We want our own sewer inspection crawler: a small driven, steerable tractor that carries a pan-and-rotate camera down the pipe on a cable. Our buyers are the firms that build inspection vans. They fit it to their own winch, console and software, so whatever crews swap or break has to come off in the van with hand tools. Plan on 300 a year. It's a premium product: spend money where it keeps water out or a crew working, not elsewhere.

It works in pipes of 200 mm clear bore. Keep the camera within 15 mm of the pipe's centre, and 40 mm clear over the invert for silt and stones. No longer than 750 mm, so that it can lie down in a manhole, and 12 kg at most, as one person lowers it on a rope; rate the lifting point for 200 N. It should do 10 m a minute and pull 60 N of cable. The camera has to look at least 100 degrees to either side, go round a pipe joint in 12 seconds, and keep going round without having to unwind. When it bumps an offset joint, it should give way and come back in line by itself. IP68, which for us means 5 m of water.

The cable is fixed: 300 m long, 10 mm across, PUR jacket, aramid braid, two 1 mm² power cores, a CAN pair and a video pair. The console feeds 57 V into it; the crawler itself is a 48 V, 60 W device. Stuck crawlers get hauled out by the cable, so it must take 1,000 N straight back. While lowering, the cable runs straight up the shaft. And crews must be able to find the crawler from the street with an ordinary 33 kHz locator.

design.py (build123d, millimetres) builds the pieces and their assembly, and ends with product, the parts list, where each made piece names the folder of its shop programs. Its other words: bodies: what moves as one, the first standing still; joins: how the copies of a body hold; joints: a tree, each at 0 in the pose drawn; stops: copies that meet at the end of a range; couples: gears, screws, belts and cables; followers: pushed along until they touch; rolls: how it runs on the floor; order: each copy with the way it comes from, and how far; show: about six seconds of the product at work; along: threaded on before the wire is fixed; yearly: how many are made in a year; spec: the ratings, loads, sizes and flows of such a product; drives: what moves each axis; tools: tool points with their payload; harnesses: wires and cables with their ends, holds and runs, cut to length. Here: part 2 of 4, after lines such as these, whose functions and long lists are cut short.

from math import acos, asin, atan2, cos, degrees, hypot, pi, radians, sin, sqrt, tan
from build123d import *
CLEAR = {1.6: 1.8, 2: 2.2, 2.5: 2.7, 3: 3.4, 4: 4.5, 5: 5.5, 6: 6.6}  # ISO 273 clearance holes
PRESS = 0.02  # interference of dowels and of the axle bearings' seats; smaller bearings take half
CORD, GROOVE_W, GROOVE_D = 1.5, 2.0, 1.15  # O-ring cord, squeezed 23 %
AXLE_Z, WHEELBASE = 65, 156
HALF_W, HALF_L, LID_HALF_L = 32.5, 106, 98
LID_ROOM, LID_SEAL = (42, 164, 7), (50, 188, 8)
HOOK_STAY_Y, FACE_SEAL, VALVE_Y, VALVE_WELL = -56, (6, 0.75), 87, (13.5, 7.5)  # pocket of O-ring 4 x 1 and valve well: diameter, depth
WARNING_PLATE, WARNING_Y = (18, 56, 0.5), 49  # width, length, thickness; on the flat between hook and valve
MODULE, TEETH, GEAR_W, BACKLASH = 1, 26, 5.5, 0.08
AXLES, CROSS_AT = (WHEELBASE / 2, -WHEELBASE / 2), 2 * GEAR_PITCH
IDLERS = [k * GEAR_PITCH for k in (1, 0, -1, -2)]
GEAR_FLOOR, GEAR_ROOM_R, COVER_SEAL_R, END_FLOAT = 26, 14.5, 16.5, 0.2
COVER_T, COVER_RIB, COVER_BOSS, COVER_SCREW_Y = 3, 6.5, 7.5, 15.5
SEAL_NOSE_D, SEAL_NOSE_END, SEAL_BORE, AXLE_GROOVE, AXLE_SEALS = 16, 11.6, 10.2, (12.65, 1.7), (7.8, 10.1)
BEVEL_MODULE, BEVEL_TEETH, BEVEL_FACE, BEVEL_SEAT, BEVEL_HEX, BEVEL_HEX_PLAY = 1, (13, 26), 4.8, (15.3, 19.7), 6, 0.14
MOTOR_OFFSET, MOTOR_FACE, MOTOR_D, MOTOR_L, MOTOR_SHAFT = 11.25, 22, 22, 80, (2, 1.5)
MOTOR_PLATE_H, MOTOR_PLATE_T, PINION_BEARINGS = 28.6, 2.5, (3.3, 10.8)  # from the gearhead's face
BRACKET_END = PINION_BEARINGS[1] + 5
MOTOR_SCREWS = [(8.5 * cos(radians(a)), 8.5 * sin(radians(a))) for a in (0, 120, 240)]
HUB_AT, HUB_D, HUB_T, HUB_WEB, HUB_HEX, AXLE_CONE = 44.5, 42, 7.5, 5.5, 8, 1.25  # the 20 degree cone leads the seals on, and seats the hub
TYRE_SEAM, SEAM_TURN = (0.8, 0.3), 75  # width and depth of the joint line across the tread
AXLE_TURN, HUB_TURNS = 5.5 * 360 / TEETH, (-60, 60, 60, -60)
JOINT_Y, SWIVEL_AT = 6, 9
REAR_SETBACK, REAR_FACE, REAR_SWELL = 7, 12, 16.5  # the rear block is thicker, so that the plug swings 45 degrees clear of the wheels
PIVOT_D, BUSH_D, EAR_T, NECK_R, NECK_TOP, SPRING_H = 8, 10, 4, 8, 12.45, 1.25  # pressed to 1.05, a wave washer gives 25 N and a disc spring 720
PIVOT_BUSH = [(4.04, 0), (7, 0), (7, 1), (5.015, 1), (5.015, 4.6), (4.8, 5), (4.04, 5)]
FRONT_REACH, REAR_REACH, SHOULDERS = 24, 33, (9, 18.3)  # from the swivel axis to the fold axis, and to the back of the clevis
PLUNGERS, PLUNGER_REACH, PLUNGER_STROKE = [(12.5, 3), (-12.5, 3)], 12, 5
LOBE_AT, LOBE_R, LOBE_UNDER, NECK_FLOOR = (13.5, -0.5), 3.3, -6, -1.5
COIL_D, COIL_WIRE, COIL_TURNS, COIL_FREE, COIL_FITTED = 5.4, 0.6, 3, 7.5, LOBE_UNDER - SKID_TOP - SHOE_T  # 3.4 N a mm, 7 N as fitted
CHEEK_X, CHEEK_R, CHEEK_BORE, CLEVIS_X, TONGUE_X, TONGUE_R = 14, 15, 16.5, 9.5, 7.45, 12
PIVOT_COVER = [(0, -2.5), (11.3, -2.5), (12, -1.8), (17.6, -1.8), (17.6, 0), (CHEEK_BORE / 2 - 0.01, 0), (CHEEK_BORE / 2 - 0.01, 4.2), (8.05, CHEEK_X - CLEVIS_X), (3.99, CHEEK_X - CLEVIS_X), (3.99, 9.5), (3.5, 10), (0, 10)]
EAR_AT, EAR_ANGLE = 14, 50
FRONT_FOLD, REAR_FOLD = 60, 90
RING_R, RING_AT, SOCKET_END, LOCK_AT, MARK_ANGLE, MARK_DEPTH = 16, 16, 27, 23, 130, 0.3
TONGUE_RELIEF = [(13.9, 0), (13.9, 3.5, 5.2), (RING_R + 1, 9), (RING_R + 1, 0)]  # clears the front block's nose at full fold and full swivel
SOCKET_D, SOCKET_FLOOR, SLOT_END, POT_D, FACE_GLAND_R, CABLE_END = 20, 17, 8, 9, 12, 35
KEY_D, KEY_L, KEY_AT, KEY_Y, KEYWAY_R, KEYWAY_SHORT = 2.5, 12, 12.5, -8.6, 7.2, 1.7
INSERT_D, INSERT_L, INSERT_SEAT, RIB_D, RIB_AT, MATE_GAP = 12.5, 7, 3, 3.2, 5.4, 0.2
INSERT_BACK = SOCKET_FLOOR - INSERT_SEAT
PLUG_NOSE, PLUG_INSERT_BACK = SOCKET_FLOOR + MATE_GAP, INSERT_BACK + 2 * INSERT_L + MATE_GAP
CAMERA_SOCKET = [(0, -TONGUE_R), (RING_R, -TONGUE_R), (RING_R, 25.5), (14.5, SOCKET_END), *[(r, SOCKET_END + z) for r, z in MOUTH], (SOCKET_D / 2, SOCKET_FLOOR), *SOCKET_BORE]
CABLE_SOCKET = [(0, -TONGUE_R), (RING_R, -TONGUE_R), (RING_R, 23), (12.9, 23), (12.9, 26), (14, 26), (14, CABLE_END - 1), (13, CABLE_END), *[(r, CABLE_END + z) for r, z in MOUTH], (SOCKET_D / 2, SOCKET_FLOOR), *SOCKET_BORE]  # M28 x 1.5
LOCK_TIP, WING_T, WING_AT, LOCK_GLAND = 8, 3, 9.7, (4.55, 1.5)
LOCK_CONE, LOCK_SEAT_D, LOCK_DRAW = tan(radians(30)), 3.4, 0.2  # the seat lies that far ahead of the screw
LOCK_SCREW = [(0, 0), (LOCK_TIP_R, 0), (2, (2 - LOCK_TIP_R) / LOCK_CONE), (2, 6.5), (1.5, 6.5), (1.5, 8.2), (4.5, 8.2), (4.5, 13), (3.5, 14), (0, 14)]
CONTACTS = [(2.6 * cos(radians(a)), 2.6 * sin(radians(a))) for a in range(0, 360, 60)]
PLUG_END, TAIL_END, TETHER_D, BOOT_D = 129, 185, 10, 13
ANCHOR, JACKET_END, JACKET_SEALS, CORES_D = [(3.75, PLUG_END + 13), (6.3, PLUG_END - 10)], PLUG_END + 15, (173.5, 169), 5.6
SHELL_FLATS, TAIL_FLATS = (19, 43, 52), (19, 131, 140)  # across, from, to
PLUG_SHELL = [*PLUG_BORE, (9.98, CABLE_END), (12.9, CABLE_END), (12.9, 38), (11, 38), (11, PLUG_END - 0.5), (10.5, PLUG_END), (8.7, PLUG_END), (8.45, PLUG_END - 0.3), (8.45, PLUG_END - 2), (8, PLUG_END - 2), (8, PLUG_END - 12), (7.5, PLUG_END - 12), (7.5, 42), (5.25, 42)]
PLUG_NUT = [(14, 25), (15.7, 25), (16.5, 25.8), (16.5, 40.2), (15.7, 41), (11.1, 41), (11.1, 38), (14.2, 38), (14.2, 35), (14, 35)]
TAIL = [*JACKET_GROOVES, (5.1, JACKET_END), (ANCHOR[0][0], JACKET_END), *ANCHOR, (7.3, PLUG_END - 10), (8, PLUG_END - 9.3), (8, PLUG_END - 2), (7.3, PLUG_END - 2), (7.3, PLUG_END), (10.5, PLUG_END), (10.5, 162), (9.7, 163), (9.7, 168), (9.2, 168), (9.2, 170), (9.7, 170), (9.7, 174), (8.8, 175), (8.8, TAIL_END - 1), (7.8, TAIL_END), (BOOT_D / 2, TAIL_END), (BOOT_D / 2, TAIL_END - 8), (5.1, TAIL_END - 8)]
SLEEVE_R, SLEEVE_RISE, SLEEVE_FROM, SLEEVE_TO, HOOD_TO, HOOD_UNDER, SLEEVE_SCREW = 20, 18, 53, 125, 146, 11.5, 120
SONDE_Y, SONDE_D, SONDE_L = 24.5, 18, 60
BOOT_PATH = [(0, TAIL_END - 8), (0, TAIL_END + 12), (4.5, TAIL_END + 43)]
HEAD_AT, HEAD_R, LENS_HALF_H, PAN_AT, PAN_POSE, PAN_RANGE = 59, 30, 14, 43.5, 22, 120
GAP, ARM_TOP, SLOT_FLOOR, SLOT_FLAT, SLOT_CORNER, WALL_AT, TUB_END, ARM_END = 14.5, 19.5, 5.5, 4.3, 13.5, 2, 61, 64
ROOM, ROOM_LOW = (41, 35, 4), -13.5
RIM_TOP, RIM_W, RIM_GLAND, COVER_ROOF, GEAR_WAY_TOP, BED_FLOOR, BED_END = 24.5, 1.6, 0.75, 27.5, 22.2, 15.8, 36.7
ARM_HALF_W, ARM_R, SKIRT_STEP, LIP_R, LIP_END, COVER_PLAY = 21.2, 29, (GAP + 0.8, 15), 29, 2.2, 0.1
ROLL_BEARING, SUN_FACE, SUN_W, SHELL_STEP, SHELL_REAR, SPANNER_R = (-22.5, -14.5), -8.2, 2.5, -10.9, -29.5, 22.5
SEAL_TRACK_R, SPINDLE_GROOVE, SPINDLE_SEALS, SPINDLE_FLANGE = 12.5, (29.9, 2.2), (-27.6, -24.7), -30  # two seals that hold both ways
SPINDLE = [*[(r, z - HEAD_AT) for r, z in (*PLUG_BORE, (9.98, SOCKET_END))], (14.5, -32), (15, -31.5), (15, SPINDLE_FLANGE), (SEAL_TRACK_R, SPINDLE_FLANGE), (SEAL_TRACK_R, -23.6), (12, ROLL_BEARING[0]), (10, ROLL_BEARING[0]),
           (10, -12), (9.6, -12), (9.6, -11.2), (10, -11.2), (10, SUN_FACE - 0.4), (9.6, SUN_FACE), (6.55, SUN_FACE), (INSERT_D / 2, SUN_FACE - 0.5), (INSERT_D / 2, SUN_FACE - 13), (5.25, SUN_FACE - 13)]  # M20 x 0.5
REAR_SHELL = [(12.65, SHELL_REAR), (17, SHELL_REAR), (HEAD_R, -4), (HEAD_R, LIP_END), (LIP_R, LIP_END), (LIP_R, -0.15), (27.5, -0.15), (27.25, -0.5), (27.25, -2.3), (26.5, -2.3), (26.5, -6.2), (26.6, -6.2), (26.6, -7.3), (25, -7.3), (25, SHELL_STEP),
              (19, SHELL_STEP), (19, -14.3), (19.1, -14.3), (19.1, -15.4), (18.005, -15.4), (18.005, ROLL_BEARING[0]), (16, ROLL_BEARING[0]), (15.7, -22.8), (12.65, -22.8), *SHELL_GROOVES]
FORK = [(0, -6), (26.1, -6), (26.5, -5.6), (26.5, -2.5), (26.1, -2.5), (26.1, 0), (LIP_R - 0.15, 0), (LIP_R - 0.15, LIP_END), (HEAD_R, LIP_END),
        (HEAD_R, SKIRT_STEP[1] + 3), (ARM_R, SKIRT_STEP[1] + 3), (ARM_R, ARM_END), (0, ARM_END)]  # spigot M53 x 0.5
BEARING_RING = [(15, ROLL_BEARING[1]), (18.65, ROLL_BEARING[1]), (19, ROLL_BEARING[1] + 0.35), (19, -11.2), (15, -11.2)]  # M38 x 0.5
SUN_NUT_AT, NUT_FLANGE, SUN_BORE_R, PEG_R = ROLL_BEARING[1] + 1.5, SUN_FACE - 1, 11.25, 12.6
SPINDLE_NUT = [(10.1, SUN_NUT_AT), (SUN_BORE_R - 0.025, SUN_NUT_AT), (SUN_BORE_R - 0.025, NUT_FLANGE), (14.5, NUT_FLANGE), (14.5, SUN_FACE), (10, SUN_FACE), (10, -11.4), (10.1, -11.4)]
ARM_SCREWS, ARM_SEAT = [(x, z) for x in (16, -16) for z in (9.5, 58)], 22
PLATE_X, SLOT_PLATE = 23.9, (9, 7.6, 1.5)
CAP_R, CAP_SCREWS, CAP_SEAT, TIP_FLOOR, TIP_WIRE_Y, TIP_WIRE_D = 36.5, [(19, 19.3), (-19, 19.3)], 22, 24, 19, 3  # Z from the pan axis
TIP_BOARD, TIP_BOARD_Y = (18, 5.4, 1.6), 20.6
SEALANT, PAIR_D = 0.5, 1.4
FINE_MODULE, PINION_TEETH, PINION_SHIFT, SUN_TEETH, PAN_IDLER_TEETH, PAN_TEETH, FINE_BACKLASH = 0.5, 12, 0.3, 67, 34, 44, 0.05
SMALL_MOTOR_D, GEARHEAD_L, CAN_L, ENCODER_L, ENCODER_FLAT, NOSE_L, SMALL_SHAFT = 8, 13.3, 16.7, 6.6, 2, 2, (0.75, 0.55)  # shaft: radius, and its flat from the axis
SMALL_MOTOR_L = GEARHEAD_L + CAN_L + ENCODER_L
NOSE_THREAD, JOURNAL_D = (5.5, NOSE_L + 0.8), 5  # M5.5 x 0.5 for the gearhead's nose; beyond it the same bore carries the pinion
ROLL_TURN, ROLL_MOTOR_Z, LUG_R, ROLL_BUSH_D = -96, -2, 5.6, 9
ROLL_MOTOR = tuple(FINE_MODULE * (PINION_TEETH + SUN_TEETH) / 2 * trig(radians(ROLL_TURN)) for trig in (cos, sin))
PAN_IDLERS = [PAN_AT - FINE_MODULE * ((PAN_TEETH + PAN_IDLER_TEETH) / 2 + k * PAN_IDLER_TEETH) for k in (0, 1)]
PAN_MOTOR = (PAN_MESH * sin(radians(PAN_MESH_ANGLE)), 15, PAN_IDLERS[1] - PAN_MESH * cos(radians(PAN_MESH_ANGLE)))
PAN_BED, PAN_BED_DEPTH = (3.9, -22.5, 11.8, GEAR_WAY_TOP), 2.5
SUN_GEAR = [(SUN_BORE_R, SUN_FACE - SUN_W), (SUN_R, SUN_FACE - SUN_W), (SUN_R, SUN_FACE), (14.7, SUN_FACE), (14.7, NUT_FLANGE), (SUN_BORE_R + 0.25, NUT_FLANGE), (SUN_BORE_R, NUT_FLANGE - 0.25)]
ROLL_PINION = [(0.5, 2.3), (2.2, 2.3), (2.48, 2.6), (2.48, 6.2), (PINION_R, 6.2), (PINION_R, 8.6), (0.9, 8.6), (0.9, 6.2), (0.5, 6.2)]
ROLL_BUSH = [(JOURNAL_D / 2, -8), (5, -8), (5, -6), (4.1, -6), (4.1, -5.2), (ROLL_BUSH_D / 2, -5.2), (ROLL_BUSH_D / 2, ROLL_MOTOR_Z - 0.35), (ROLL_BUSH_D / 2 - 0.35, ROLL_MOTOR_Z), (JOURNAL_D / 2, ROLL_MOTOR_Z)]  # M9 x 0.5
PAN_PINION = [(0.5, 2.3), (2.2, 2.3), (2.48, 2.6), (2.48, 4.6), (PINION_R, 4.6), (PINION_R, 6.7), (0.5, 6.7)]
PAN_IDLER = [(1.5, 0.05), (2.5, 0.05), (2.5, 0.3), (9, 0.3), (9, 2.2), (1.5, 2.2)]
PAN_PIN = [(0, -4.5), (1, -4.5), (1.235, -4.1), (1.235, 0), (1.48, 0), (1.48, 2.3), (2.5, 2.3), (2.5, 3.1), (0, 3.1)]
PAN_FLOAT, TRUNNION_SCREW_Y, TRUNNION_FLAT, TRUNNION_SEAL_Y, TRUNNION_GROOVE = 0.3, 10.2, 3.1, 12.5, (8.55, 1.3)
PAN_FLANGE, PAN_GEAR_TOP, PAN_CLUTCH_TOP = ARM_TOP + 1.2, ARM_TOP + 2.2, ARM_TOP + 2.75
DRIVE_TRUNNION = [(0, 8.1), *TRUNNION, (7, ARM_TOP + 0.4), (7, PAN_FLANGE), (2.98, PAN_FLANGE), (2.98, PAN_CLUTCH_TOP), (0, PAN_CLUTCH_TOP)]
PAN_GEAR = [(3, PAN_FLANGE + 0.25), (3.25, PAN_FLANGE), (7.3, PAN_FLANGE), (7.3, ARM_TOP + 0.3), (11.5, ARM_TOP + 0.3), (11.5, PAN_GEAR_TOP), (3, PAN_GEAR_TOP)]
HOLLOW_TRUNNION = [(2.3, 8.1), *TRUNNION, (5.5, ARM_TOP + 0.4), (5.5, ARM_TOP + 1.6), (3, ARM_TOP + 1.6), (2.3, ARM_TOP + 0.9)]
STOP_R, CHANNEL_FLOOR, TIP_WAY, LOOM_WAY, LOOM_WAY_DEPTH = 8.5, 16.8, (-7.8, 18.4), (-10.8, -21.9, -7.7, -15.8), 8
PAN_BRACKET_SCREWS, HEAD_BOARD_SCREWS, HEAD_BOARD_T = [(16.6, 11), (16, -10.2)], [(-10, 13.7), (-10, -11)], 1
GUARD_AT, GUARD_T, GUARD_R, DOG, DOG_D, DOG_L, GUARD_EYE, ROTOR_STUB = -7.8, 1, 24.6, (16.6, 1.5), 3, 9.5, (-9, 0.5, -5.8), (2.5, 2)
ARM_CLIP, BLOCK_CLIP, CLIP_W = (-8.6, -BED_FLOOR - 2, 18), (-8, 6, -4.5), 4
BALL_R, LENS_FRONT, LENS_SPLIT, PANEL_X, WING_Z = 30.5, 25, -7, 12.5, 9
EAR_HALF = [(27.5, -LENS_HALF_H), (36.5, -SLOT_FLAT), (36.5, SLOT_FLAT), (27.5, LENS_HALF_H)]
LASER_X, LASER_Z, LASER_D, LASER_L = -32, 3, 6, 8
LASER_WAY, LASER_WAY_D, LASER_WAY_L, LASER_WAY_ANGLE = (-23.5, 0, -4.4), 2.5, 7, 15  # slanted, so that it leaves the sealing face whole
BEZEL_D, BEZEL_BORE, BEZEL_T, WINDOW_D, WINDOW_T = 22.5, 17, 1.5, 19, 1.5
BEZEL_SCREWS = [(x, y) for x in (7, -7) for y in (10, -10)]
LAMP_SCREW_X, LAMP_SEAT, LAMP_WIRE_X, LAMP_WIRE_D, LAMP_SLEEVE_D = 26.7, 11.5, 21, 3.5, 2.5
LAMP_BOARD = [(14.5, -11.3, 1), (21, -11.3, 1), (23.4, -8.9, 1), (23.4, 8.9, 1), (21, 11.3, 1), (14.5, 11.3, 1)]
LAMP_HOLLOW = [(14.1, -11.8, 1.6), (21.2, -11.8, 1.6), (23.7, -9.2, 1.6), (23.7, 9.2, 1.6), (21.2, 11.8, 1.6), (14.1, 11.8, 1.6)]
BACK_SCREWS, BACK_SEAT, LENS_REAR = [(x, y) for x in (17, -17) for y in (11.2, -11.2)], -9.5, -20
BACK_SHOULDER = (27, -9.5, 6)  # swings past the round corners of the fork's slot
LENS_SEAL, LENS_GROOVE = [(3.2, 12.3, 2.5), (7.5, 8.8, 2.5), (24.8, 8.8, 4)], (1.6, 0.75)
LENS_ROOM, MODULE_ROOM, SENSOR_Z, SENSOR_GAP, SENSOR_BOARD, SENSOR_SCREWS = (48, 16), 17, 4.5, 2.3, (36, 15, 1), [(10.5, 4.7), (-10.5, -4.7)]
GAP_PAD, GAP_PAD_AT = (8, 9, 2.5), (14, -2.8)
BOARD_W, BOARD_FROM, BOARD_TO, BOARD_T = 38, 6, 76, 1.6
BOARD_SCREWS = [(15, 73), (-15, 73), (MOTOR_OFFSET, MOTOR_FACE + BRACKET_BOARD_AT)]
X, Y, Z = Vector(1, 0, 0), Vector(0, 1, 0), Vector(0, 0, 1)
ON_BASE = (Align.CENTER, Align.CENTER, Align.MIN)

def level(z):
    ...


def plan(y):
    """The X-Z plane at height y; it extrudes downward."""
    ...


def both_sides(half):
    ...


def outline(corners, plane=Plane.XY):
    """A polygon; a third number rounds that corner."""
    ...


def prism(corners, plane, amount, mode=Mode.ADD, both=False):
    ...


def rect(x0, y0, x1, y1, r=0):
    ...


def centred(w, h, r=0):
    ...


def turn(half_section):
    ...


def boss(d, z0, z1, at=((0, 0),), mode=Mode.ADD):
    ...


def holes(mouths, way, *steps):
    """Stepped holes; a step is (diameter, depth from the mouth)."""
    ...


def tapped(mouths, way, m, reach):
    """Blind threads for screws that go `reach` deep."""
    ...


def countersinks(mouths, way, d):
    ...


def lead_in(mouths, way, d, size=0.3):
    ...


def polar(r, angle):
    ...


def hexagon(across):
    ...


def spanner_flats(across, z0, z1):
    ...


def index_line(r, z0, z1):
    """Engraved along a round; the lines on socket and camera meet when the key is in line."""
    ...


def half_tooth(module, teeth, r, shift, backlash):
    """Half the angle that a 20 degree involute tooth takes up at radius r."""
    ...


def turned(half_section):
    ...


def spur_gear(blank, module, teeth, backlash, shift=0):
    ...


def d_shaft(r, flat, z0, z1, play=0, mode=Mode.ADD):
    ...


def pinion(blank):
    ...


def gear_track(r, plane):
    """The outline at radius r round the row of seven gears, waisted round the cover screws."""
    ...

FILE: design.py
def make_damper_spring():
    return turned(rect(COIL_D / 2 - COIL_WIRE, 0, COIL_D / 2, COIL_FITTED))


def make_pivot_bush():
    return turned(PIVOT_BUSH)


def make_pivot_cover():
    """Round cover with two ears. Its pin, one half of the fold's pivot, takes the spring washer in through the cheek, and its screws draw that tight."""
    with BuildPart() as piece:
        turn(PIVOT_COVER)
        with BuildSketch() as ears:
            Circle(12.1)
            SlotCenterToCenter(2 * EAR_AT, 7)
            fillet(ears.vertices().filter_by(lambda v: abs(v.X) < 12 and abs(v.Y) > 1), 1.6)
        extrude(amount=12, both=True, mode=Mode.INTERSECT)
        mouths = [(s * EAR_AT, 0, -2.5) for s in (1, -1)]
        holes(mouths, Z, (CLEAR[2.5], 2.5))
        countersinks(mouths, Z, 7)
    return piece.part


def tongue(fold):
    """Cuts a turned socket's forked tongue, whose upper flank meets the back of the clevis after `fold` degrees."""
    lean = radians(90 - fold)
    heel = TONGUE_R - 0.2
    flank = lambda z: (TONGUE_R / cos(lean) + z * tan(lean), z)
    prism([(-TONGUE_R, RING_AT), (-TONGUE_R, -heel, heel), (*flank(-heel), heel), flank(RING_AT), (30, RING_AT), (30, 40), (-30, 40), (-30, RING_AT)], Plane.YZ, 20, Mode.INTERSECT, both=True)
    for s in (1, -1):
        prism(rect(s * TONGUE_X, -20, s * 20, 20), level(RING_AT), -30, Mode.SUBTRACT)
    prism(centred(2 * (TONGUE_X - EAR_T), 40), level(SLOT_END), -22, Mode.SUBTRACT)
    holes([(TONGUE_X, 0, 0)], -X, (BUSH_D, 2 * TONGUE_X))


def rib_notch(z0, z1):
    """Clocks a contact insert by its rib."""
    boss(RIB_D, z0, z1, [(0, RIB_AT)], Mode.SUBTRACT)


def key_seat():
    holes([(0, KEY_Y, SOCKET_FLOOR)], -Z, (KEY_D - PRESS, SOCKET_FLOOR - KEY_AT), (KEY_D - 0.15, SOCKET_FLOOR - KEY_AT + 0.6))


def keyway(nose, flange):
    prism(both_sides([(KEY_D / 2 + 0.05, nose - 1), (KEY_D / 2 + 0.05, flange - KEYWAY_SHORT, 1.27)]), plan(-KEYWAY_R), 3, Mode.SUBTRACT)


def make_camera_socket():
    with BuildPart() as piece:
        turn(CAMERA_SOCKET)
        tongue(FRONT_FOLD)
        prism(TONGUE_RELIEF, Plane.YZ, RING_R, Mode.SUBTRACT, both=True)
        rib_notch(INSERT_BACK, SOCKET_FLOOR)
        key_seat()
        holes([(-RING_R, 0, LOCK_AT)], X, LOCK_GLAND, (4, 8))
        index_line(RING_R, RING_AT, SOCKET_END)
    return piece.part


def make_cable_socket():
    with BuildPart() as piece:
        turn(CABLE_SOCKET)
        tongue(REAR_FOLD)
        rib_notch(INSERT_BACK, SOCKET_FLOOR)
        key_seat()
    return piece.part


def make_lock_screw():
    """M4 wing screw. At 0.15 N m its cone draws the spindle home with 240 N, against 130 of the face seal; an O-ring round its neck brakes it and seals its thread."""
    with BuildPart() as piece:
        turn(LOCK_SCREW)
        for s in (1, -1):
            prism(rect(-5, s * WING_T / 2, 5, s * 5), level(WING_AT), 5, Mode.SUBTRACT)
    return piece.part


# ---------------------------------------------------------------- cable plug
def make_plug_shell():
    with BuildPart() as piece:
        turn(PLUG_SHELL)
        keyway(PLUG_NOSE, CABLE_END)
        rib_notch(PLUG_NOSE, PLUG_INSERT_BACK)
        spanner_flats(*SHELL_FLATS)
        for s in (1, -1):
            holes([(s * 11, 0, SLEEVE_SCREW)], -s * X, (5.1, 1))
    return piece.part


def make_plug_nut():
    return turned(PLUG_NUT)


def make_plug_tail():
    # The tether's jacket ends on the step behind two O-rings; its aramid braid goes on, and is spread and potted in the cone
    with BuildPart() as piece:
        turn(TAIL)
        spanner_flats(*TAIL_FLATS)
    return piece.part


def make_plug_sleeve():
    with BuildPart() as piece:
        with BuildSketch(level(SLEEVE_FROM)):
            with Locations((0, SLEEVE_RISE / 2)):
                SlotCenterToCenter(SLEEVE_RISE, 2 * SLEEVE_R, rotation=90)
        extrude(amount=HOOD_TO - SLEEVE_FROM)
        prism(rect(-25, -25, 25, HOOD_UNDER), level(SLEEVE_TO), HOOD_TO - SLEEVE_TO, Mode.SUBTRACT)
        holes([(0, 0, SLEEVE_FROM)], Z, (22.25, SLEEVE_TO - SLEEVE_FROM))
        lead_in([(0, 0, SLEEVE_FROM)], Z, 22.25, 0.8)
        holes([(0, SONDE_Y, HOOD_TO)], -Z, (20, 8), (18.5, SONDE_L + 6))  # M20 x 1.5
        for s in (1, -1):
            holes([(s * SLEEVE_R, 0, SLEEVE_SCREW)], -s * X, (5, 10))
    return piece.part


# ---------------------------------------------------------------- camera: rotation
def make_spindle():
    with BuildPart() as piece:
        turn(SPINDLE)
        rib_notch(PLUG_NOSE - HEAD_AT, PLUG_INSERT_BACK - HEAD_AT)
        keyway(PLUG_NOSE - HEAD_AT, SOCKET_END - HEAD_AT)
        with Locations(Plane((-SOCKET_D / 2, 0, LOCK_AT + LOCK_DRAW - HEAD_AT), z_dir=X)):
            Cone(LOCK_SEAT_D / 2, 0.1, (LOCK_SEAT_D / 2 - 0.1) / LOCK_CONE, align=ON_BASE, mode=Mode.SUBTRACT)
        index_line(15, SOCKET_END - HEAD_AT, SPINDLE_FLANGE)
    return piece.part


def make_rear_shell():
    with BuildPart() as piece:
        turn(REAR_SHELL)
        holes([(0, s * SPANNER_R, ROLL_BEARING[0]) for s in (1, -1)], Z, (3, 8))  # for a pin spanner
    return piece.part


def make_bearing_ring():
    with BuildPart() as piece:
        turn(BEARING_RING)
        boss(2.6, ROLL_BEARING[1], SUN_FACE, [(15.3, 0), (-15.3, 0)], Mode.SUBTRACT)  # for a peg spanner
    return piece.part


def make_spindle_nut():
    with BuildPart() as piece:
        turn(SPINDLE_NUT)
        boss(2, NUT_FLANGE, SUN_FACE, [(PEG_R, 0), (-PEG_R, 0)], Mode.SUBTRACT)  # for a peg spanner
    return piece.part


def make_sun_gear():
    return spur_gear(SUN_GEAR, FINE_MODULE, SUN_TEETH, FINE_BACKLASH, -PINION_SHIFT)


def make_roll_pinion():
    return pinion(ROLL_PINION)


def make_roll_bush():
    """Holds the rotation motor by its nose and carries the pinion's shank; the three screw into the fork from behind, by the slot."""
    with BuildPart() as piece:
        turn(ROLL_BUSH)
        holes([(0, 0, ROLL_MOTOR_Z)], -Z, NOSE_THREAD)
        prism(centred(12, 1.6), level(ROLL_BUSH[0][1]), 0.7, Mode.SUBTRACT)
    return piece.part


def make_lead_guard():
    # Shuts the gears off from the wires. Its dog runs in the pan bracket and turns the slip ring's rotor, and its eye holds the rotor's leads
    front = GUARD_AT + GUARD_T
    x, y, z = GUARD_EYE
    with BuildPart() as piece:
        boss(2 * GUARD_R, GUARD_AT, front)
        boss(10.6, GUARD_AT, front, [ROLL_MOTOR], Mode.SUBTRACT)
        fillet(piece.edges().filter_by(Axis.Z).filter_by(lambda e: e.center().Y < -20), 0.4)
        d_shaft(*ROTOR_STUB, GUARD_AT, front, 0.1, Mode.SUBTRACT)
        boss(DOG_D, front, front + DOG_L, [DOG])
        chamfer(piece.edges().sort_by(Axis.Z)[-1], 0.8)
        prism(rect(x - 1.5, y - 2, x + 1.5, y + 2), level(front), z + 1.8 - front)
        prism(rect(x - 1.5, y - 1, x + 1.5, y + 1), level(front), z + 1 - front, Mode.SUBTRACT)
    return piece.part


# ---------------------------------------------------------------- camera: fork and pan
def arm_room(grow=0):
    """The inside of an arm's tub, as (x, z), grown all round."""
    return both_sides([(10.1 + grow, WALL_AT + RIM_W - grow, 2.6 + grow), (12.1 + grow, 46, 12 + grow), (7.5 + grow, TUB_END - RIM_W + grow, 2.6 + grow)])


def arm_flank(side, play=0):
    """The ledge beside the tub, on which the cover is screwed."""
    x, rear, front = RIM_W + 2 * play, WALL_AT + play, TUB_END - play
    return [(side * (10.1 + x), rear, 2.6), (side * (12.1 + x), 46.2, 13), (side * (7.1 + x), front, 2.6), (side * HEAD_R, front), (side * HEAD_R, rear)]


def arm_side(side, rear, play=0):
    """Beside an arm, from `rear` to its tip: the place of the cover's skirt."""
    x, z = side * (ARM_HALF_W + play), rear + play
    return [(x, z, 2.6), (x, ARM_END), (side * HEAD_R, ARM_END), (side * HEAD_R, z)]

def make_fork():
    with BuildPart() as piece:
        turn(FORK)
        prism(both_sides([(SLOT_FLAT, SLOT_FLOOR), (GAP, SLOT_CORNER, 2.6), (GAP, ARM_END)]), Plane.YZ, HEAD_R + 1, Mode.SUBTRACT, both=True)
        for s in (1, -1):
            prism(rect(s * RIM_TOP, WALL_AT, s * (HEAD_R + 1), ARM_END), Plane.YZ, HEAD_R, Mode.SUBTRACT, both=True)
            for side in (1, -1):
                prism(arm_side(side, WALL_AT), plan(s * RIM_TOP), s * (RIM_TOP - SKIRT_STEP[0]), Mode.SUBTRACT)
            prism(arm_side(s, SKIRT_STEP[1]), Plane.XZ, RIM_TOP, Mode.SUBTRACT, both=True)
            for corners in (arm_flank(1), arm_flank(-1), arm_room()):
                prism(corners, plan(s * RIM_TOP), s * (RIM_TOP - ARM_TOP), Mode.SUBTRACT)
            # Seat of bearing MR128 over the O-ring's pocket, wire channel and screw threads
            holes([(0, s * ARM_TOP, PAN_AT)], -s * Y, (12 - PRESS / 2, 2.5), (9.55, 4.1), (8.2, 5))
            holes([(x, s * ARM_TOP, z) for x, z in ARM_SCREWS if z > PAN_AT], -s * Y, (2, ARM_TOP - GAP))
            tapped([(x, s * ARM_TOP, z) for x, z in ARM_SCREWS if z < PAN_AT], -s * Y, 2, 3.5)
            channel = [(-9.6, 5, 1.6), (-6, 5, 1.6), (-7.6, 45, 5), (-5.5, 51.5, 3), (2, 55.2, 2), (2, 59, 1.6), (-2, 59, 2), (-8.5, 54, 5), (-11.2, 45.5, 8)]
            prism(channel, plan(s * ARM_TOP), s * (ARM_TOP - CHANNEL_FLOOR), Mode.SUBTRACT)
            holes([(0, s * TIP_WIRE_Y, ARM_END)], -Z, FACE_SEAL, (TIP_WIRE_D, 6.5))
            tapped([(x, s * y, ARM_END) for x, y in CAP_SCREWS], -Z, 2, 2.5)
            tapped([(s * PLATE_X, 0, SLOT_FLOOR)], -Z, 2, 2.5)
        # The spigot's hollow, with a lug for the roll bush and, ahead of its thread, the rotation motor's bore
        with BuildSketch() as hollow:
            Circle(25)
            with Locations(ROLL_MOTOR):
                Circle(LUG_R, mode=Mode.SUBTRACT)
            fillet(hollow.vertices().filter_by(lambda v: v.Y < -22), 2.6)
        extrude(amount=-6, mode=Mode.SUBTRACT)
        holes([(*ROLL_MOTOR, -6)], Z, (ROLL_BUSH_D, 4.8), (ROLL_BUSH_D - 0.5, 5.7), (SMALL_MOTOR_D + 0.2, 6.5 + ROLL_MOTOR_Z + SMALL_MOTOR_L))
        # Room for the board's parts, the pan motor's bed, the pan train's way under the rim and wire ways
        (w, h, depth), ((x, high), (_, low)) = ROOM, HEAD_BOARD_SCREWS
        prism([(w / 2, h / 2, 6), (x + 2.3, h / 2, 2.6), (x + 2.3, high - 2.3, 2.2), (x - 2.3, high - 2.3, 2.2), (x - 2.3, h / 2 - 1, 2.6), (-w / 2, h / 2 - 1, 5),
               (-w / 2, 1 - h / 2, 5), (x - 2.3, 1 - h / 2, 2.6), (x - 2.3, low + 2.3, 2.2), (x + 2.3, low + 2.3, 2.1), (x + 2.3, ROOM_LOW, 2.6), (w / 2, ROOM_LOW, 6)], Plane.XY, depth, Mode.SUBTRACT)
        prism(rect(*PAN_BED, 1.3), Plane.XY, PAN_BED_DEPTH, Mode.SUBTRACT)
        prism(rect(-9.7, ARM_TOP, 9.7, GEAR_WAY_TOP, 1.3), Plane.XY, 5.5, Mode.SUBTRACT)
        holes([(*TIP_WAY, 0)], Z, (3, 6.6))
        prism(rect(*LOOM_WAY, 1.52), Plane.XY, LOOM_WAY_DEPTH, Mode.SUBTRACT)
        prism([(-10.1, WALL_AT + RIM_W, 2.6), (0, WALL_AT + RIM_W, 2.6), (0, BED_END, 2.6), (-11.6, BED_END, 2.6)], plan(-BED_FLOOR), ARM_TOP - BED_FLOOR, Mode.SUBTRACT)
        tapped([*[(*p, depth) for p in PAN_BRACKET_SCREWS], *[(*p, 0) for p in HEAD_BOARD_SCREWS]], Z, 2, 3)
        holes([(0, ARM_TOP, z) for z in PAN_IDLERS], -Y, (2.5, ARM_TOP - GAP), (2.35, ARM_TOP - GAP + 0.6))
        holes([(0, ARM_TOP, PAN_AT + STOP_R)], -Y, (2.03, ARM_TOP - GAP))
    return piece.part


def make_arm_cover():
    """Seats on the ledges beside the arm's tub; its O-ring is stretched round the boss between them."""
    ceiling = RIM_TOP + RIM_GLAND
    with BuildPart() as piece:
        prism(rect(-HEAD_R, ARM_TOP, HEAD_R, ceiling), level(TUB_END - 0.05), ARM_END - TUB_END)
        boss(2 * (ARM_R + COVER_PLAY), 0, ARM_END, mode=Mode.SUBTRACT)
        prism(rect(-HEAD_R, WALL_AT, HEAD_R, ARM_END), plan(HEAD_R + 1), HEAD_R + 1 - ceiling)
        # A land closes the groove at the front, and backs the O-ring against the fill
        prism(rect(-HEAD_R, PAN_AT, HEAD_R, ARM_END), plan(ceiling), RIM_GLAND - COVER_PLAY)
        prism(arm_room(RIM_W + COVER_PLAY), plan(ceiling), RIM_GLAND, Mode.SUBTRACT)
        for side in (1, -1):
            prism(arm_flank(side, 0.05), plan(ceiling), ceiling - ARM_TOP)
            prism(arm_side(side, WALL_AT, COVER_PLAY), plan(ceiling), ceiling - SKIRT_STEP[0] - COVER_PLAY)
            prism(arm_side(side, SKIRT_STEP[1], COVER_PLAY), plan(ARM_TOP), ARM_TOP - GAP)
        prism(arm_room(0.1), plan(ceiling), RIM_GLAND - 0.1)
        boss(2 * HEAD_R, LIP_END + COVER_PLAY, ARM_END - COVER_PLAY, mode=Mode.INTERSECT)
        prism(rect(-6.5, 5, 6.5, 50, 2.6), plan(COVER_ROOF), COVER_ROOF - RIM_TOP, Mode.SUBTRACT)
        holes([(x, HEAD_R, z) for x, z in ARM_SCREWS], -Y, (4.2, HEAD_R - ARM_SEAT), (CLEAR[2], HEAD_R - ARM_TOP))
    return piece.part


def tip_window(inset):
    """The D-shaped lamp opening in a fork tip."""
    with BuildSketch(level(TIP_FLOOR)) as sketch:
        with Locations((0, 8.5)):
            Circle(18.5 - inset)
        with Locations((0, 16.2 + inset)):
            Rectangle(40, 20, align=(Align.CENTER, Align.MIN), mode=Mode.INTERSECT)
        fillet(sketch.vertices(), 2.6 - inset)
    return sketch.sketch


def make_lamp_cap():
    base = ARM_END - PAN_AT
    with BuildPart() as piece:
        Sphere(CAP_R)
        boss(2 * HEAD_R, base, CAP_R, mode=Mode.INTERSECT)
        prism(rect(-CAP_R, GAP, CAP_R, CAP_R), Plane.XY, CAP_R, Mode.INTERSECT)
        extrude(tip_window(0), 12, mode=Mode.SUBTRACT)
        holes([(x, y, CAP_R) for x, y in CAP_SCREWS], -Z, (4.2, CAP_R - CAP_SEAT), (CLEAR[2], CAP_R - base))
        holes([(0, TIP_WIRE_Y, base)], Z, (TIP_WIRE_D, TIP_FLOOR - base))
    return piece.part


def make_tip_lens():
    w, h, _ = TIP_BOARD
    with BuildPart() as piece:
        extrude(tip_window(SEALANT), 12)
        Sphere(CAP_R + 1, mode=Mode.INTERSECT)
        prism(rect(-w / 2 - 0.3, TIP_BOARD_Y - h / 2 - 0.3, w / 2 + 0.3, TIP_BOARD_Y + h / 2 + 0.3, 1.6), level(TIP_FLOOR), 2.9, Mode.SUBTRACT)
    return piece.part


def make_slot_plate():
    """Small plate at each end of the floor of the fork's slot."""
    w, h, t = SLOT_PLATE
    with BuildPart() as piece:
        prism(rect(HEAD_R - 0.3 - PLATE_X - w, -h / 2, HEAD_R - 0.3 - PLATE_X, h / 2, 0.8), Plane.XY, t)
        holes([(0, 0, t)], -Z, (CLEAR[2], t))
        countersinks([(0, 0, t)], -Z, 3.8)
    return piece.part


def make_pan_bracket():
    # Holds the pan motor by its nose and carries the pinion's shank
    x, y, z = PAN_MOTOR
    top = ARM_TOP - 0.1
    with BuildPart() as piece:
        prism([(x - 3.65, y), (13.4, y, 1.52), (13.4, -13.1, 1), (19.8, -13.1, 5.2), (19.8, 13.5), (16.7, y + 1.5), (x + 3.65, y + 1.5, 1.52), (x + 3.65, top), (x - 3.65, top)], level(ROOM[2]), -10)
        prism(rect(0, y - 0.5, 20, top), level(ROOM[2]), PAN_BED_DEPTH - 0.2 - ROOM[2], Mode.SUBTRACT)
        prism(rect(0, ROOM_LOW, 20, PAN_BRACKET_SCREWS[1][1] + 2.4), level(ROOM[2] - 10), 5, Mode.SUBTRACT)
        holes([(x, y, z)], Y, NOSE_THREAD, (JOURNAL_D, top - y))
        holes([(*p, ROOM[2] - 10) for p in PAN_BRACKET_SCREWS], Z, (4.2, 5), (CLEAR[2], 10))
        holes([(*DOG, ROOM[2] - 10)], Z, (DOG_D + 0.4, 10))
        lead_in([(*DOG, ROOM[2] - 10)], Z, DOG_D + 0.4, 0.7)
    return piece.part


def make_pan_pinion():
    return pinion(PAN_PINION)


def make_pan_idler():
    return spur_gear(PAN_IDLER, FINE_MODULE, PAN_IDLER_TEETH, FINE_BACKLASH)


def make_pan_pin():
    return turned(PAN_PIN)


def make_pan_gear():
    return spur_gear(PAN_GEAR, FINE_MODULE, PAN_TEETH, FINE_BACKLASH)


def trunnion_flat():
    prism(rect(-5, -5, -TRUNNION_FLAT, 5), level(TRUNNION_SCREW_Y + 1.3), -4, Mode.SUBTRACT)


def make_drive_trunnion():
    with BuildPart() as piece:
        turn(DRIVE_TRUNNION)
        trunnion_flat()
        tapped([(0, 0, PAN_CLUTCH_TOP)], -Z, 3, 4.2)
    return piece.part


def make_hollow_trunnion():
    with BuildPart() as piece:
        turn(HOLLOW_TRUNNION)
        trunnion_flat()
    return piece.part


# ---------------------------------------------------------------- lens block
def laser_way():
    return Vector(-cos(radians(LASER_WAY_ANGLE)), 0, sin(radians(LASER_WAY_ANGLE)))


def lens_seal_track(z, grow=0):
    with BuildSketch(level(z)) as sketch:
        add(outline(both_sides([*LENS_SEAL, *[(x, -y, r) for x, y, r in reversed(LENS_SEAL)]])))
        if grow:
            offset(amount=grow)
    return sketch.sketch


def make_lens_block():
    with BuildPart() as piece:
        prism(centred(2 * PANEL_X, 2 * LENS_HALF_H), level(WING_Z), LENS_FRONT - WING_Z)
        Sphere(BALL_R - 0.5, mode=Mode.INTERSECT)
        prism(both_sides(EAR_HALF), level(LENS_SPLIT), WING_Z - LENS_SPLIT)
        for s in (1, -1):
            prism([(s * 29.5, WING_Z), (s * 37.5, WING_Z), (s * 37.5, 2.5)], Plane.XZ, LENS_HALF_H, Mode.SUBTRACT, both=True)
        # Laser port in its notch
        prism([(-38, -4.2), (LASER_X + 3.6, -4.2, 3), (LASER_X + 3.6, 4.2, 3), (-38, 4.2)], level(LASER_Z), WING_Z, Mode.SUBTRACT)
        holes([(LASER_X, 0, LASER_Z)], -Z, (LASER_D + 0.05, LASER_L))
        holes([(0, 0, LENS_FRONT)], -Z, (WINDOW_D + 0.2, WINDOW_T), (13.5, LENS_FRONT))
        with BuildSketch(level(LENS_FRONT - WINDOW_T)):  # groove for O-ring 16 x 1
            Circle(9.3)
            Circle(7.7, mode=Mode.SUBTRACT)
        extrude(amount=-0.75, mode=Mode.SUBTRACT)
        tapped([(*p, LENS_FRONT) for p in BEZEL_SCREWS], -Z, 2, 3.5)
        tapped([(s * LAMP_SCREW_X, 0, WING_Z) for s in (1, -1)], -Z, 1.6, 2.5)
        # Rooms for the board and the camera module, wire ways, trunnion seats and the stop pin's track
        prism(centred(*LENS_ROOM, 3.2), level(LENS_SPLIT), SENSOR_Z + SENSOR_GAP - LENS_SPLIT, Mode.SUBTRACT)
        for x, y in SENSOR_SCREWS:
            prism([(0.4 * x, 2 * y), (0.4 * x, y / 2), (1.25 * x, y / 2, 2), (1.25 * x, 2 * y)], level(SENSOR_Z), SENSOR_GAP)
        prism(centred(MODULE_ROOM, LENS_ROOM[1], 3.2), level(SENSOR_Z), 7.5, Mode.SUBTRACT)
        holes([LASER_WAY], laser_way(), (LASER_WAY_D, LASER_WAY_L))
        holes([(s * LAMP_WIRE_X, 0, WING_Z) for s in (1, -1)], -Z, (LAMP_WIRE_D, WING_Z))
        tapped([(*p, SENSOR_Z) for p in SENSOR_SCREWS], Z, 2, 3)
        tapped([(*p, LENS_SPLIT) for p in BACK_SCREWS], Z, 2, 3.5)
        holes([(0, LENS_HALF_H, 0)], -Y, (7, 2 * LENS_HALF_H))
        for s in (1, -1):
            holes([(0, s * TRUNNION_SEAL_Y - TRUNNION_GROOVE[1] / 2, 0)], Y, TRUNNION_GROOVE)
            holes([(0, s * TRUNNION_SCREW_Y, LENS_SPLIT)], Z, (2, -LENS_SPLIT))
        with BuildSketch(plan(LENS_HALF_H)):
            with BuildLine(mode=Mode.PRIVATE):
                track = CenterArc((0, 0), STOP_R, 90 - PAN_RANGE, 2 * PAN_RANGE)
            SlotArc(track, 2.7)
        extrude(amount=1.3, dir=-Y, mode=Mode.SUBTRACT)
    return piece.part


def make_lens_back():
    width, depth = LENS_GROOVE
    with BuildPart() as piece:
        prism(both_sides(EAR_HALF), level(LENS_SPLIT), -14)
        prism(both_sides([(14, LENS_REAR, 12), BACK_SHOULDER, (37.5, -8.2), (37.5, 0)]), Plane.XZ, 20, Mode.INTERSECT, both=True)
        prism(centred(44, LENS_ROOM[1] - width, 3.2), level(LENS_SPLIT), -5, Mode.SUBTRACT)
        prism(centred(28, LENS_ROOM[1] - width, 3.2), level(LENS_SPLIT), -7, Mode.SUBTRACT)
        extrude(lens_seal_track(LENS_SPLIT, width / 2) - lens_seal_track(LENS_SPLIT, -width / 2), depth, dir=-Z, mode=Mode.SUBTRACT)
        holes([(0, 0, LENS_REAR)], Z, (5, 7))  # M5 port of the fill valve; the air reaches the fork through the hollow trunnion
        holes([(*p, LENS_REAR) for p in BACK_SCREWS], Z, (4, BACK_SEAT - LENS_REAR), (CLEAR[2], 14))
    return piece.part


def make_bezel():
    with BuildPart() as piece:
        with BuildSketch() as ring:
            Circle(BEZEL_D / 2)
            with Locations(*BEZEL_SCREWS):
                Circle(2.7)
            fillet(ring.vertices().filter_by(lambda v: abs(hypot(v.X, v.Y) - BEZEL_D / 2) < 0.01 and abs(v.Y) > 1), 1.6)
            Circle(BEZEL_BORE / 2, mode=Mode.SUBTRACT)
        extrude(amount=BEZEL_T)
        mouths = [(*p, BEZEL_T) for p in BEZEL_SCREWS]
        holes(mouths, -Z, (CLEAR[2], BEZEL_T))
        countersinks(mouths, -Z, 3.8)
        lead_in([(0, 0, BEZEL_T)], -Z, BEZEL_BORE, 0.4)
    return piece.part


def lamp_wall(z0, z1):
    Sphere(BALL_R, rotation=(0, 0, 180))
    prism(rect(PANEL_X + 0.1, -LENS_HALF_H, BALL_R, LENS_HALF_H), level(z0), z1 - z0, Mode.INTERSECT)
    prism(LAMP_HOLLOW, level(WING_Z), 3, Mode.SUBTRACT)
    boss(LAMP_SLEEVE_D + 0.2, WING_Z, LAMP_SEAT, [(LAMP_SCREW_X, 0)], Mode.SUBTRACT)


def make_lamp_cover():
    """Its screw is tightened on a steel sleeve, and only keeps the cover from lifting."""
    with BuildPart() as piece:
        lamp_wall(WING_Z + SEALANT, LENS_FRONT)
        boss(3.5, LAMP_SEAT, LENS_FRONT, [(LAMP_SCREW_X, 0)], Mode.SUBTRACT)
    return piece.part


# ---------------------------------------------------------------- bare circuit boards
def bare_board(corners, thickness, screws=(), d=0):
    with BuildPart() as piece:
        prism(corners, Plane.XY, thickness)
        if screws:
            boss(d, 0, thickness, screws, Mode.SUBTRACT)
    return piece.part


BODY_BOARD = rect(-BOARD_W / 2, BOARD_FROM, BOARD_W / 2, BOARD_TO, 2)
HEAD_BOARD = [(3.3, ROOM_LOW, 1), (3.3, 16.2, 1), (-18, 16.2), (-22, 10.5), (-22, -10.5), (-18, -16.2), (-14.5, -16.2), (-11.8, ROOM_LOW)]


def make_power_board():
    return bare_board(BODY_BOARD, BOARD_T, BOARD_SCREWS, CLEAR[2.5])


def make_control_board():
    return bare_board(BODY_BOARD, BOARD_T, BOARD_SCREWS, CLEAR[2.5])


def make_head_board():
    return bare_board(HEAD_BOARD, HEAD_BOARD_T, HEAD_BOARD_SCREWS, CLEAR[2])


def make_sensor_board():
    return bare_board(centred(*SENSOR_BOARD[:2], 1), SENSOR_BOARD[2], [(-x, y) for x, y in SENSOR_SCREWS], CLEAR[2])


def make_lamp_board():
    return bare_board(LAMP_BOARD, 1.6)


def make_tip_board():
    return bare_board(centred(*TIP_BOARD[:2], 1.3), TIP_BOARD[2])


# ---------------------------------------------------------------- bought parts
def screw(head, m, length, key, key_depth):
    """`head` is the head's half section from the shank outward."""
    top = head[-1][1]
    with BuildPart() as piece:
        turn([(0, -length), (0.38 * m, -length), (m / 2, 0.12 * m - length), *head, (0, top)])
        prism(key, level(top), -key_depth, Mode.SUBTRACT)
    return piece.part


def make_cap_screw(m, length):
    d, key = {2: (3.8, 1.5), 3: (5.5, 2.5), 5: (8.5, 4)}[m]  # ISO 4762
    return screw([(m / 2, 0), (d / 2, 0), (d / 2, 0.9 * m), (0.45 * d, m)], m, length, hexagon(key), 0.55 * m)


def lobed_socket():
    return [polar(r, radians(a + b)) for a in range(0, 360, 60) for r, b in ((2.25, -8), (2.25, 8), (1.65, 21), (1.65, 39))]  # T25


def make_lobed_screw(length):
    return screw([(2.5, 0), (4.25, 0), (4.25, 4.5), (3.8, 5)], 5, length, lobed_socket(), 2)  # ISO 14579 M5


def make_lobed_pan_screw(length):
    return screw([(2.5, 0), (4.75, 0), (4.75, 2.4, 1.2), (2.5, 3.7)], 5, length, lobed_socket(), 1.8)  # ISO 14583 M5


def make_button_screw(m, length):
    d, k, key = {2.5: (4.7, 1.4, 1.5), 3: (5.7, 1.65, 2), 6: (10.5, 3.3, 4)}[m]  # ISO 7380
    return screw([(m / 2, 0), (d / 2, 0), (d / 2, 0.15 * k), (0.45 * d, 0.4 * k), (0.24 * d, k)], m, length, hexagon(key), 0.6 * k)


def make_countersunk_screw(m, length):
    return screw([(m / 2, -0.62 * m), (1.12 * m, 0)], m, length, hexagon({2.5: 1.5, 3: 2, 4: 2.5}[m]), 0.44 * m)  # ISO 10642


def make_pan_screw(m, length):
    cross = [polar(r * m, radians(a + b)) for a in range(0, 360, 90) for r, b in ((0.5, -12), (0.5, 12), (0.16, 45))]
    return screw([(m / 2, 0), (m, 0), (m, 0.36 * m), (0.6 * m, 0.8 * m)], m, length, cross, 0.45 * m)  # ISO 7045


def make_slotted_screw(length):
    return screw([(1, -0.9), (1.9, 0)], 2, length, centred(4, 0.5), 0.45)  # DIN 963 M2


def make_lamp_screw():
    return screw([(0.8, 0), (1.6, 0), (1.6, 0.6), (1.2, 1)], 1.6, 5, centred(4, 0.45), 0.4)  # ISO 1580 M1.6


def make_set_screw(m, length):
    return screw([(m / 2, 0)], m, length, hexagon(m / 2), 0.39 * length)  # ISO 4026


def make_ring(bore, d, width):
    return turned(rect(bore / 2, 0, d / 2, width))


def make_disc_spring(bore, d, t, height):
    """Drawn a little higher than its gap."""
    return turned([(d / 2 - 0.4, 0), (d / 2, 0), (d / 2, t), (bore / 2 + 0.4, height), (bore / 2, height), (bore / 2, height - t)])


def make_wave_washer(bore, d, t, height):
    """Three waves, drawn a little higher than their gap."""
    with BuildPart() as piece:
        for start in (0, 180):
            loft([(Rot(0, 0, a) * Pos(0, 0, (height - t) * sin(radians(1.5 * a)) ** 2) * outline(rect(bore / 2, 0, d / 2, t), Plane.XZ)).face() for a in range(start, start + 181, 10)], ruled=True)
    return piece.part


def make_plunger():
    with BuildPart() as piece:
        boss(6, -PLUNGER_REACH, 6)
        prism(hexagon(7), Plane.XY, 3)
        boss(4, -PLUNGER_STROKE - 2, 1, mode=Mode.SUBTRACT)
        boss(2.56, 1, 6, mode=Mode.SUBTRACT)
    return piece.part


def make_plunger_pin():
    tip = SWIVEL_AT + SHOULDERS[0]
    return turned([(0, -2), (1.97, -2), (1.97, 1), (1.25, 1), (1.25, tip, 1.1), (0, tip)])


def make_dowel(d, length):
    return turned([(0, 0), (0.4 * d, 0), (d / 2, 0.1 * d), (d / 2, length - 0.1 * d), (0.4 * d, length), (0, length)])  # ISO 2338


def make_o_ring(bore, cord):
    with BuildPart() as piece:
        Torus((bore + cord) / 2, cord / 2)
    return piece.part


def laid_o_ring(sketch, cord=CORD):
    path = sketch.face().outer_wire()
    with BuildPart() as piece:
        with BuildSketch(Plane(path @ 0, z_dir=path % 0)):
            Circle(cord / 2)
        sweep(path=path)
    return piece.part


def make_lid_seal():
    return laid_o_ring(outline(centred(*LID_SEAL)))


def make_cover_seal():
    return laid_o_ring(gear_track(COVER_SEAL_R, Plane.XY))


def make_arm_seal():
    return laid_o_ring(outline(arm_room(0.6), plan(RIM_TOP + RIM_GLAND / 2)), 1)


def make_lens_seal():
    return laid_o_ring(lens_seal_track(LENS_SPLIT - LENS_GROOVE[1] / 2), 1)


def make_lamp_seal():
    with BuildPart() as piece:
        lamp_wall(WING_Z, WING_Z + SEALANT)
    return piece.part


def make_tip_seal():
    """The dark rim round a tip lens."""
    with BuildPart() as piece:
        extrude(tip_window(0) - tip_window(SEALANT), 12, dir=Z)
        Sphere(CAP_R, mode=Mode.INTERSECT)
    return piece.part


def make_anchor_cone():
    return turned([*[(r - 0.02, z) for r, z in ANCHOR], *[(CORES_D / 2, z) for _, z in reversed(ANCHOR)]])


def make_loom_clip():
    with BuildPart() as piece:
        Box(CLIP_W, CLIP_W, 3)
        Cylinder(1.15, 3, mode=Mode.SUBTRACT)
    return piece.part


def make_gap_pad():
    with BuildPart() as piece:
        Box(*GAP_PAD)
    return piece.part


def make_x_ring(bore):
    r = (bore + CORD) / 2
    lobe = [(0.55, 0), (0.75, 0.3), (0.75, 0.6), (0.6, 0.75), (0.3, 0.75)]
    return turned([(r + u * c - v * s, u * s + v * c) for c, s in ((1, 0), (0, 1), (-1, 0), (0, -1)) for u, v in lobe])


def make_v_ring():
    r, lip = SEAL_NOSE_D / 2 - 0.3, HUB_AT - HALF_W - COVER_BOSS + 0.15
    return turned([(r, 0), (r + 3, 0), (r + 3, 2.2), (r + 0.9, 2.8), (r + 3, lip - 0.5), (r + 2.8, lip), (r, 3.4)])


def make_rotary_seal():
    """A PTFE ring with two sealing edges, pressed on by the O-ring behind it."""
    r, (d, width) = SEAL_TRACK_R - 0.05, SPINDLE_GROOVE
    half = [(r + 0.3, 0.2), (r, 0.4), (r, 0.8), (r + 0.2, width / 2 - 0.1), (d / 2 - 0.5, width / 2 - 0.1), (d / 2 + 0.25, 0.3)]
    return turned([*half, *[(u, -z) for u, z in reversed(half)]])


def make_gland_clip():
    with BuildPart() as piece:  # DIN 6799
        turn(rect(2.5, 0, 5.5, 0.7))
        prism([(0, 2.05), (3, 2.05), (6, 2.2), (6, -2.2), (3, -2.05), (0, -2.05)], Plane.XY, 0.7, Mode.SUBTRACT)
    return piece.part


def bevel_teeth(teeth, mate):
    """Straight teeth on a cone whose apex is the origin."""
    cone, reach = atan2(teeth, mate), BEVEL_MODULE * hypot(teeth, mate) / 2
    virtual = teeth / cos(cone)
    pitch_r = BEVEL_MODULE * virtual / 2
    flank = [polar(r, half_tooth(BEVEL_MODULE, virtual, r, 0, 0.1)) for r in (pitch_r + k * BEVEL_MODULE for k in (-1.6, -0.5, 0, 0.5, 1))]
    ray = Vector(sin(cone), 0, cos(cone))
    ends = [outline(both_sides([(size * v, size * (pitch_r - u)) for u, v in flank]), Plane(ray * reach * size, x_dir=Y, z_dir=ray)) for size in (1, 1 - BEVEL_FACE / reach)]
    tooth = loft([end.face() for end in ends], ruled=True, mode=Mode.PRIVATE)
    with PolarLocations(0, teeth):
        add(tooth)


def bevel_root(teeth, mate):
    """Toe and heel of the root cone, as (radius, z)."""
    cone, reach = atan2(teeth, mate), BEVEL_MODULE * hypot(teeth, mate) / 2
    heel = (reach * sin(cone) - 1.25 * BEVEL_MODULE * cos(cone), reach * cos(cone) + 1.25 * BEVEL_MODULE * sin(cone))
    return [(size * heel[0], size * heel[1]) for size in (0.98 - BEVEL_FACE / reach, 1.02)]


def make_bevel_wheel():
    toe, heel = bevel_root(*reversed(BEVEL_TEETH))
    front, back = (z - MOTOR_OFFSET for z in BEVEL_SEAT)
    with BuildPart() as piece:
        turn([(0, front), (5, front), (6, toe[1]), toe, heel, (heel[0], back), (0, back)])
        bevel_teeth(*reversed(BEVEL_TEETH))
        prism(hexagon(BEVEL_HEX), Plane.XY, back, Mode.SUBTRACT)
    return piece.part


def make_bevel_pinion():
    toe, heel = bevel_root(*BEVEL_TEETH)
    shoulder, end = (CROSS_AT - MOTOR_FACE - z for z in (BRACKET_END, PINION_BEARINGS[0]))
    with BuildPart() as piece:
        turn([(0, toe[1]), toe, heel, (6, heel[1]), (6, shoulder), (4.99, shoulder), (4.99, end - 0.4), (4.6, end), (0, end)])
        bevel_teeth(*BEVEL_TEETH)
        d_shaft(*MOTOR_SHAFT, end - 10.5, end, 0.015, Mode.SUBTRACT)
    return piece.part


def make_drive_motor():
    r = MOTOR_D / 2
    with BuildPart() as piece:
        turn([(0, -MOTOR_L), (8, -MOTOR_L), (8, 7 - MOTOR_L), (r, 7 - MOTOR_L), (r, -31), (r - 0.4, -30.5), (r, -30), (r, 0), (4.98, 0), (4.98, 2), (2.53, 2), (2.53, -6), (0, -6)])
        holes([(*p, 0) for p in MOTOR_SCREWS], -Z, (2, 5))
    return piece.part


def make_drive_shaft():
    with BuildPart() as piece:
        boss(5, -5.9, 3)
        d_shaft(*MOTOR_SHAFT, 3, 13)
    return piece.part


def make_small_motor():
    r = SMALL_MOTOR_D / 2
    seams = [(r - notch, z + dz) for z in (-GEARHEAD_L - CAN_L, -GEARHEAD_L) for notch, dz in ((0, -0.2), (0.2, 0), (0, 0.2))]
    with BuildPart() as piece:
        turn([(0, -SMALL_MOTOR_L), (r, -SMALL_MOTOR_L), *seams, (r, 0), (2.75, 0), (2.75, NOSE_L), (0.78, NOSE_L), (0.78, -3), (0, -3)])
        prism(rect(-r, -r, r, -ENCODER_FLAT), level(-SMALL_MOTOR_L), ENCODER_L - 0.4, Mode.SUBTRACT)  # the leads leave from this flat
    return piece.part


def make_small_shaft():
    with BuildPart() as piece:
        boss(2 * SMALL_SHAFT[0], -2.9, 6)
        prism(rect(-2, SMALL_SHAFT[1], 2, 2), level(NOSE_L + 0.2), 5, Mode.SUBTRACT)
    return piece.part


def insert_body():
    boss(INSERT_D - 0.04, 0, INSERT_L)
    boss(RIB_D - 0.04, 0, INSERT_SEAT, [(0, RIB_AT)])


def make_socket_insert():
    with BuildPart() as piece:
        insert_body()
        boss(1.05, INSERT_L - 4, INSERT_L, CONTACTS, Mode.SUBTRACT)
    return piece.part


def make_pin_insert():
    with BuildPart() as piece:
        insert_body()
        boss(1, INSERT_L, INSERT_L + 2.9, CONTACTS)
        boss(1, INSERT_L, INSERT_L + 3.9, CONTACTS[1:2])  # ground makes first and breaks last
    return piece.part


def make_slip_ring():
    return turned([(0, 0), (INSERT_D / 2 - 0.02, 0), (INSERT_D / 2 - 0.02, 13), (2.53, 13), (2.53, 11), (4, 11), (4, 4), (0, 4)])


def make_slip_rotor():
    with BuildPart() as piece:
        turn([(0, 4.03), (3.97, 4.03), (3.97, 10.97), (ROTOR_STUB[0], 10.97), (ROTOR_STUB[0], 14.5), (0, 14.5)])
        prism(rect(-3, ROTOR_STUB[1], 3, 3), level(13.4), 2, Mode.SUBTRACT)
    return piece.part


def make_camera_module():
    with BuildPart() as piece:
        prism(centred(14, 14, 2), Plane.XY, 6.5)
        turn([(0, 6.5), (6, 6.5), (6, 14), (6.5, 14), (6.5, 18), (5, 18), (3, 17), (0, 17.4)])
    return piece.part


def make_laser():
    """The sealed barrel, and the driver behind it."""
    return turned([(0, -LASER_L), (1.5, -LASER_L), (1.5, -4), (LASER_D / 2, -4), (LASER_D / 2, -0.5), (0, -0.5)])


def make_fill_valve():
    with BuildPart() as piece:
        boss(5, -6, 0)
        prism(hexagon(8), Plane.XY, 3)
        boss(7, 3, 7)
    return piece.part


def make_warning_plate():
    """Its engraved lettering isn't drawn."""
    width, length, thickness = WARNING_PLATE
    with BuildPart() as piece:
        prism(centred(width, length, 2), Plane.XY, thickness)
    return piece.part


def make_sonde():
    return turned(rect(0, 0, SONDE_D / 2, SONDE_L))


def make_blanking_plug():
    with BuildPart() as piece:
        turn([(0, -6), (10, -6), (10, 0), (11.5, 0), (11.5, 1), (10.5, 2), (0, 2)])
        prism(hexagon(6), level(2), -4, Mode.SUBTRACT)
    return piece.part


def make_kink_guard():
    """Straight as bought; the tether bends it."""
    with BuildPart() as piece:
        with BuildLine(Plane.YZ) as path:
            Line(*BOOT_PATH[:2])
            TangentArc(*BOOT_PATH[1:], tangent=(0, 1))
        with BuildSketch(level(BOOT_PATH[0][1])):
            Circle(BOOT_D / 2)
            Circle(TETHER_D / 2, mode=Mode.SUBTRACT)
        sweep(path=path.wire())
    return piece.part


# ---------------------------------------------------------------- frames
def along(origin, way, across=None):
    return Plane(origin, x_dir=across, z_dir=way).location


def point(frame, x=0, y=0, z=0):
    return [round(v, 3) for v in (frame * Pos(x, y, z)).position]


def way(frame, x=0, y=0, z=0):
    return [round(v, 5) for v in (frame * Pos(x, y, z)).position - frame.position]


# The front swivel ends where a lobe meets the housing, the rear one where a shoulder meets its block.
SWIVEL_LIMITS = [round(degrees(angle) - 0.05, 1) for angle in (asin((SWIVEL_AT - LOBE_R) / hypot(*LOBE_AT)) + atan2(LOBE_AT[1], LOBE_AT[0]),
                                                               acos((REAR_FACE - SWIVEL_AT) / hypot(SHOULDERS[1], CHEEK_X)) - atan2(CHEEK_X, SHOULDERS[1]))]
HALF_TURN, FLIP = Rot(0, 0, 180), Rot(0, 180, 0)

BODY = Pos(0, 0, AXLE_Z)
SIDES = [BODY * along((0, 0, 0), s * X, s * Y) for s in (1, -1)]  # left, right
STUBS = [side * Pos(x, 0) * Rot(0, 0, AXLE_TURN) for side in SIDES for x in AXLES]
WHEELS = [stub * Rot(0, 0, angle) for stub, angle in zip(STUBS, HUB_TURNS)]
TYRES = [stub * Rot(0, 0, SEAM_TURN - AXLE_TURN) for stub in STUBS]
CROSSES = [side * Pos(CROSS_AT, 0) for side in SIDES]
IDLER_PINS = [side * Pos(x, 0) * Rot(0, 0, (k + 1) * 180 / TEETH) for side in SIDES for k, x in enumerate(IDLERS)]
MOTORS = [side * along((MOTOR_FACE, 0, MOTOR_OFFSET), X, Z) for side in SIDES]
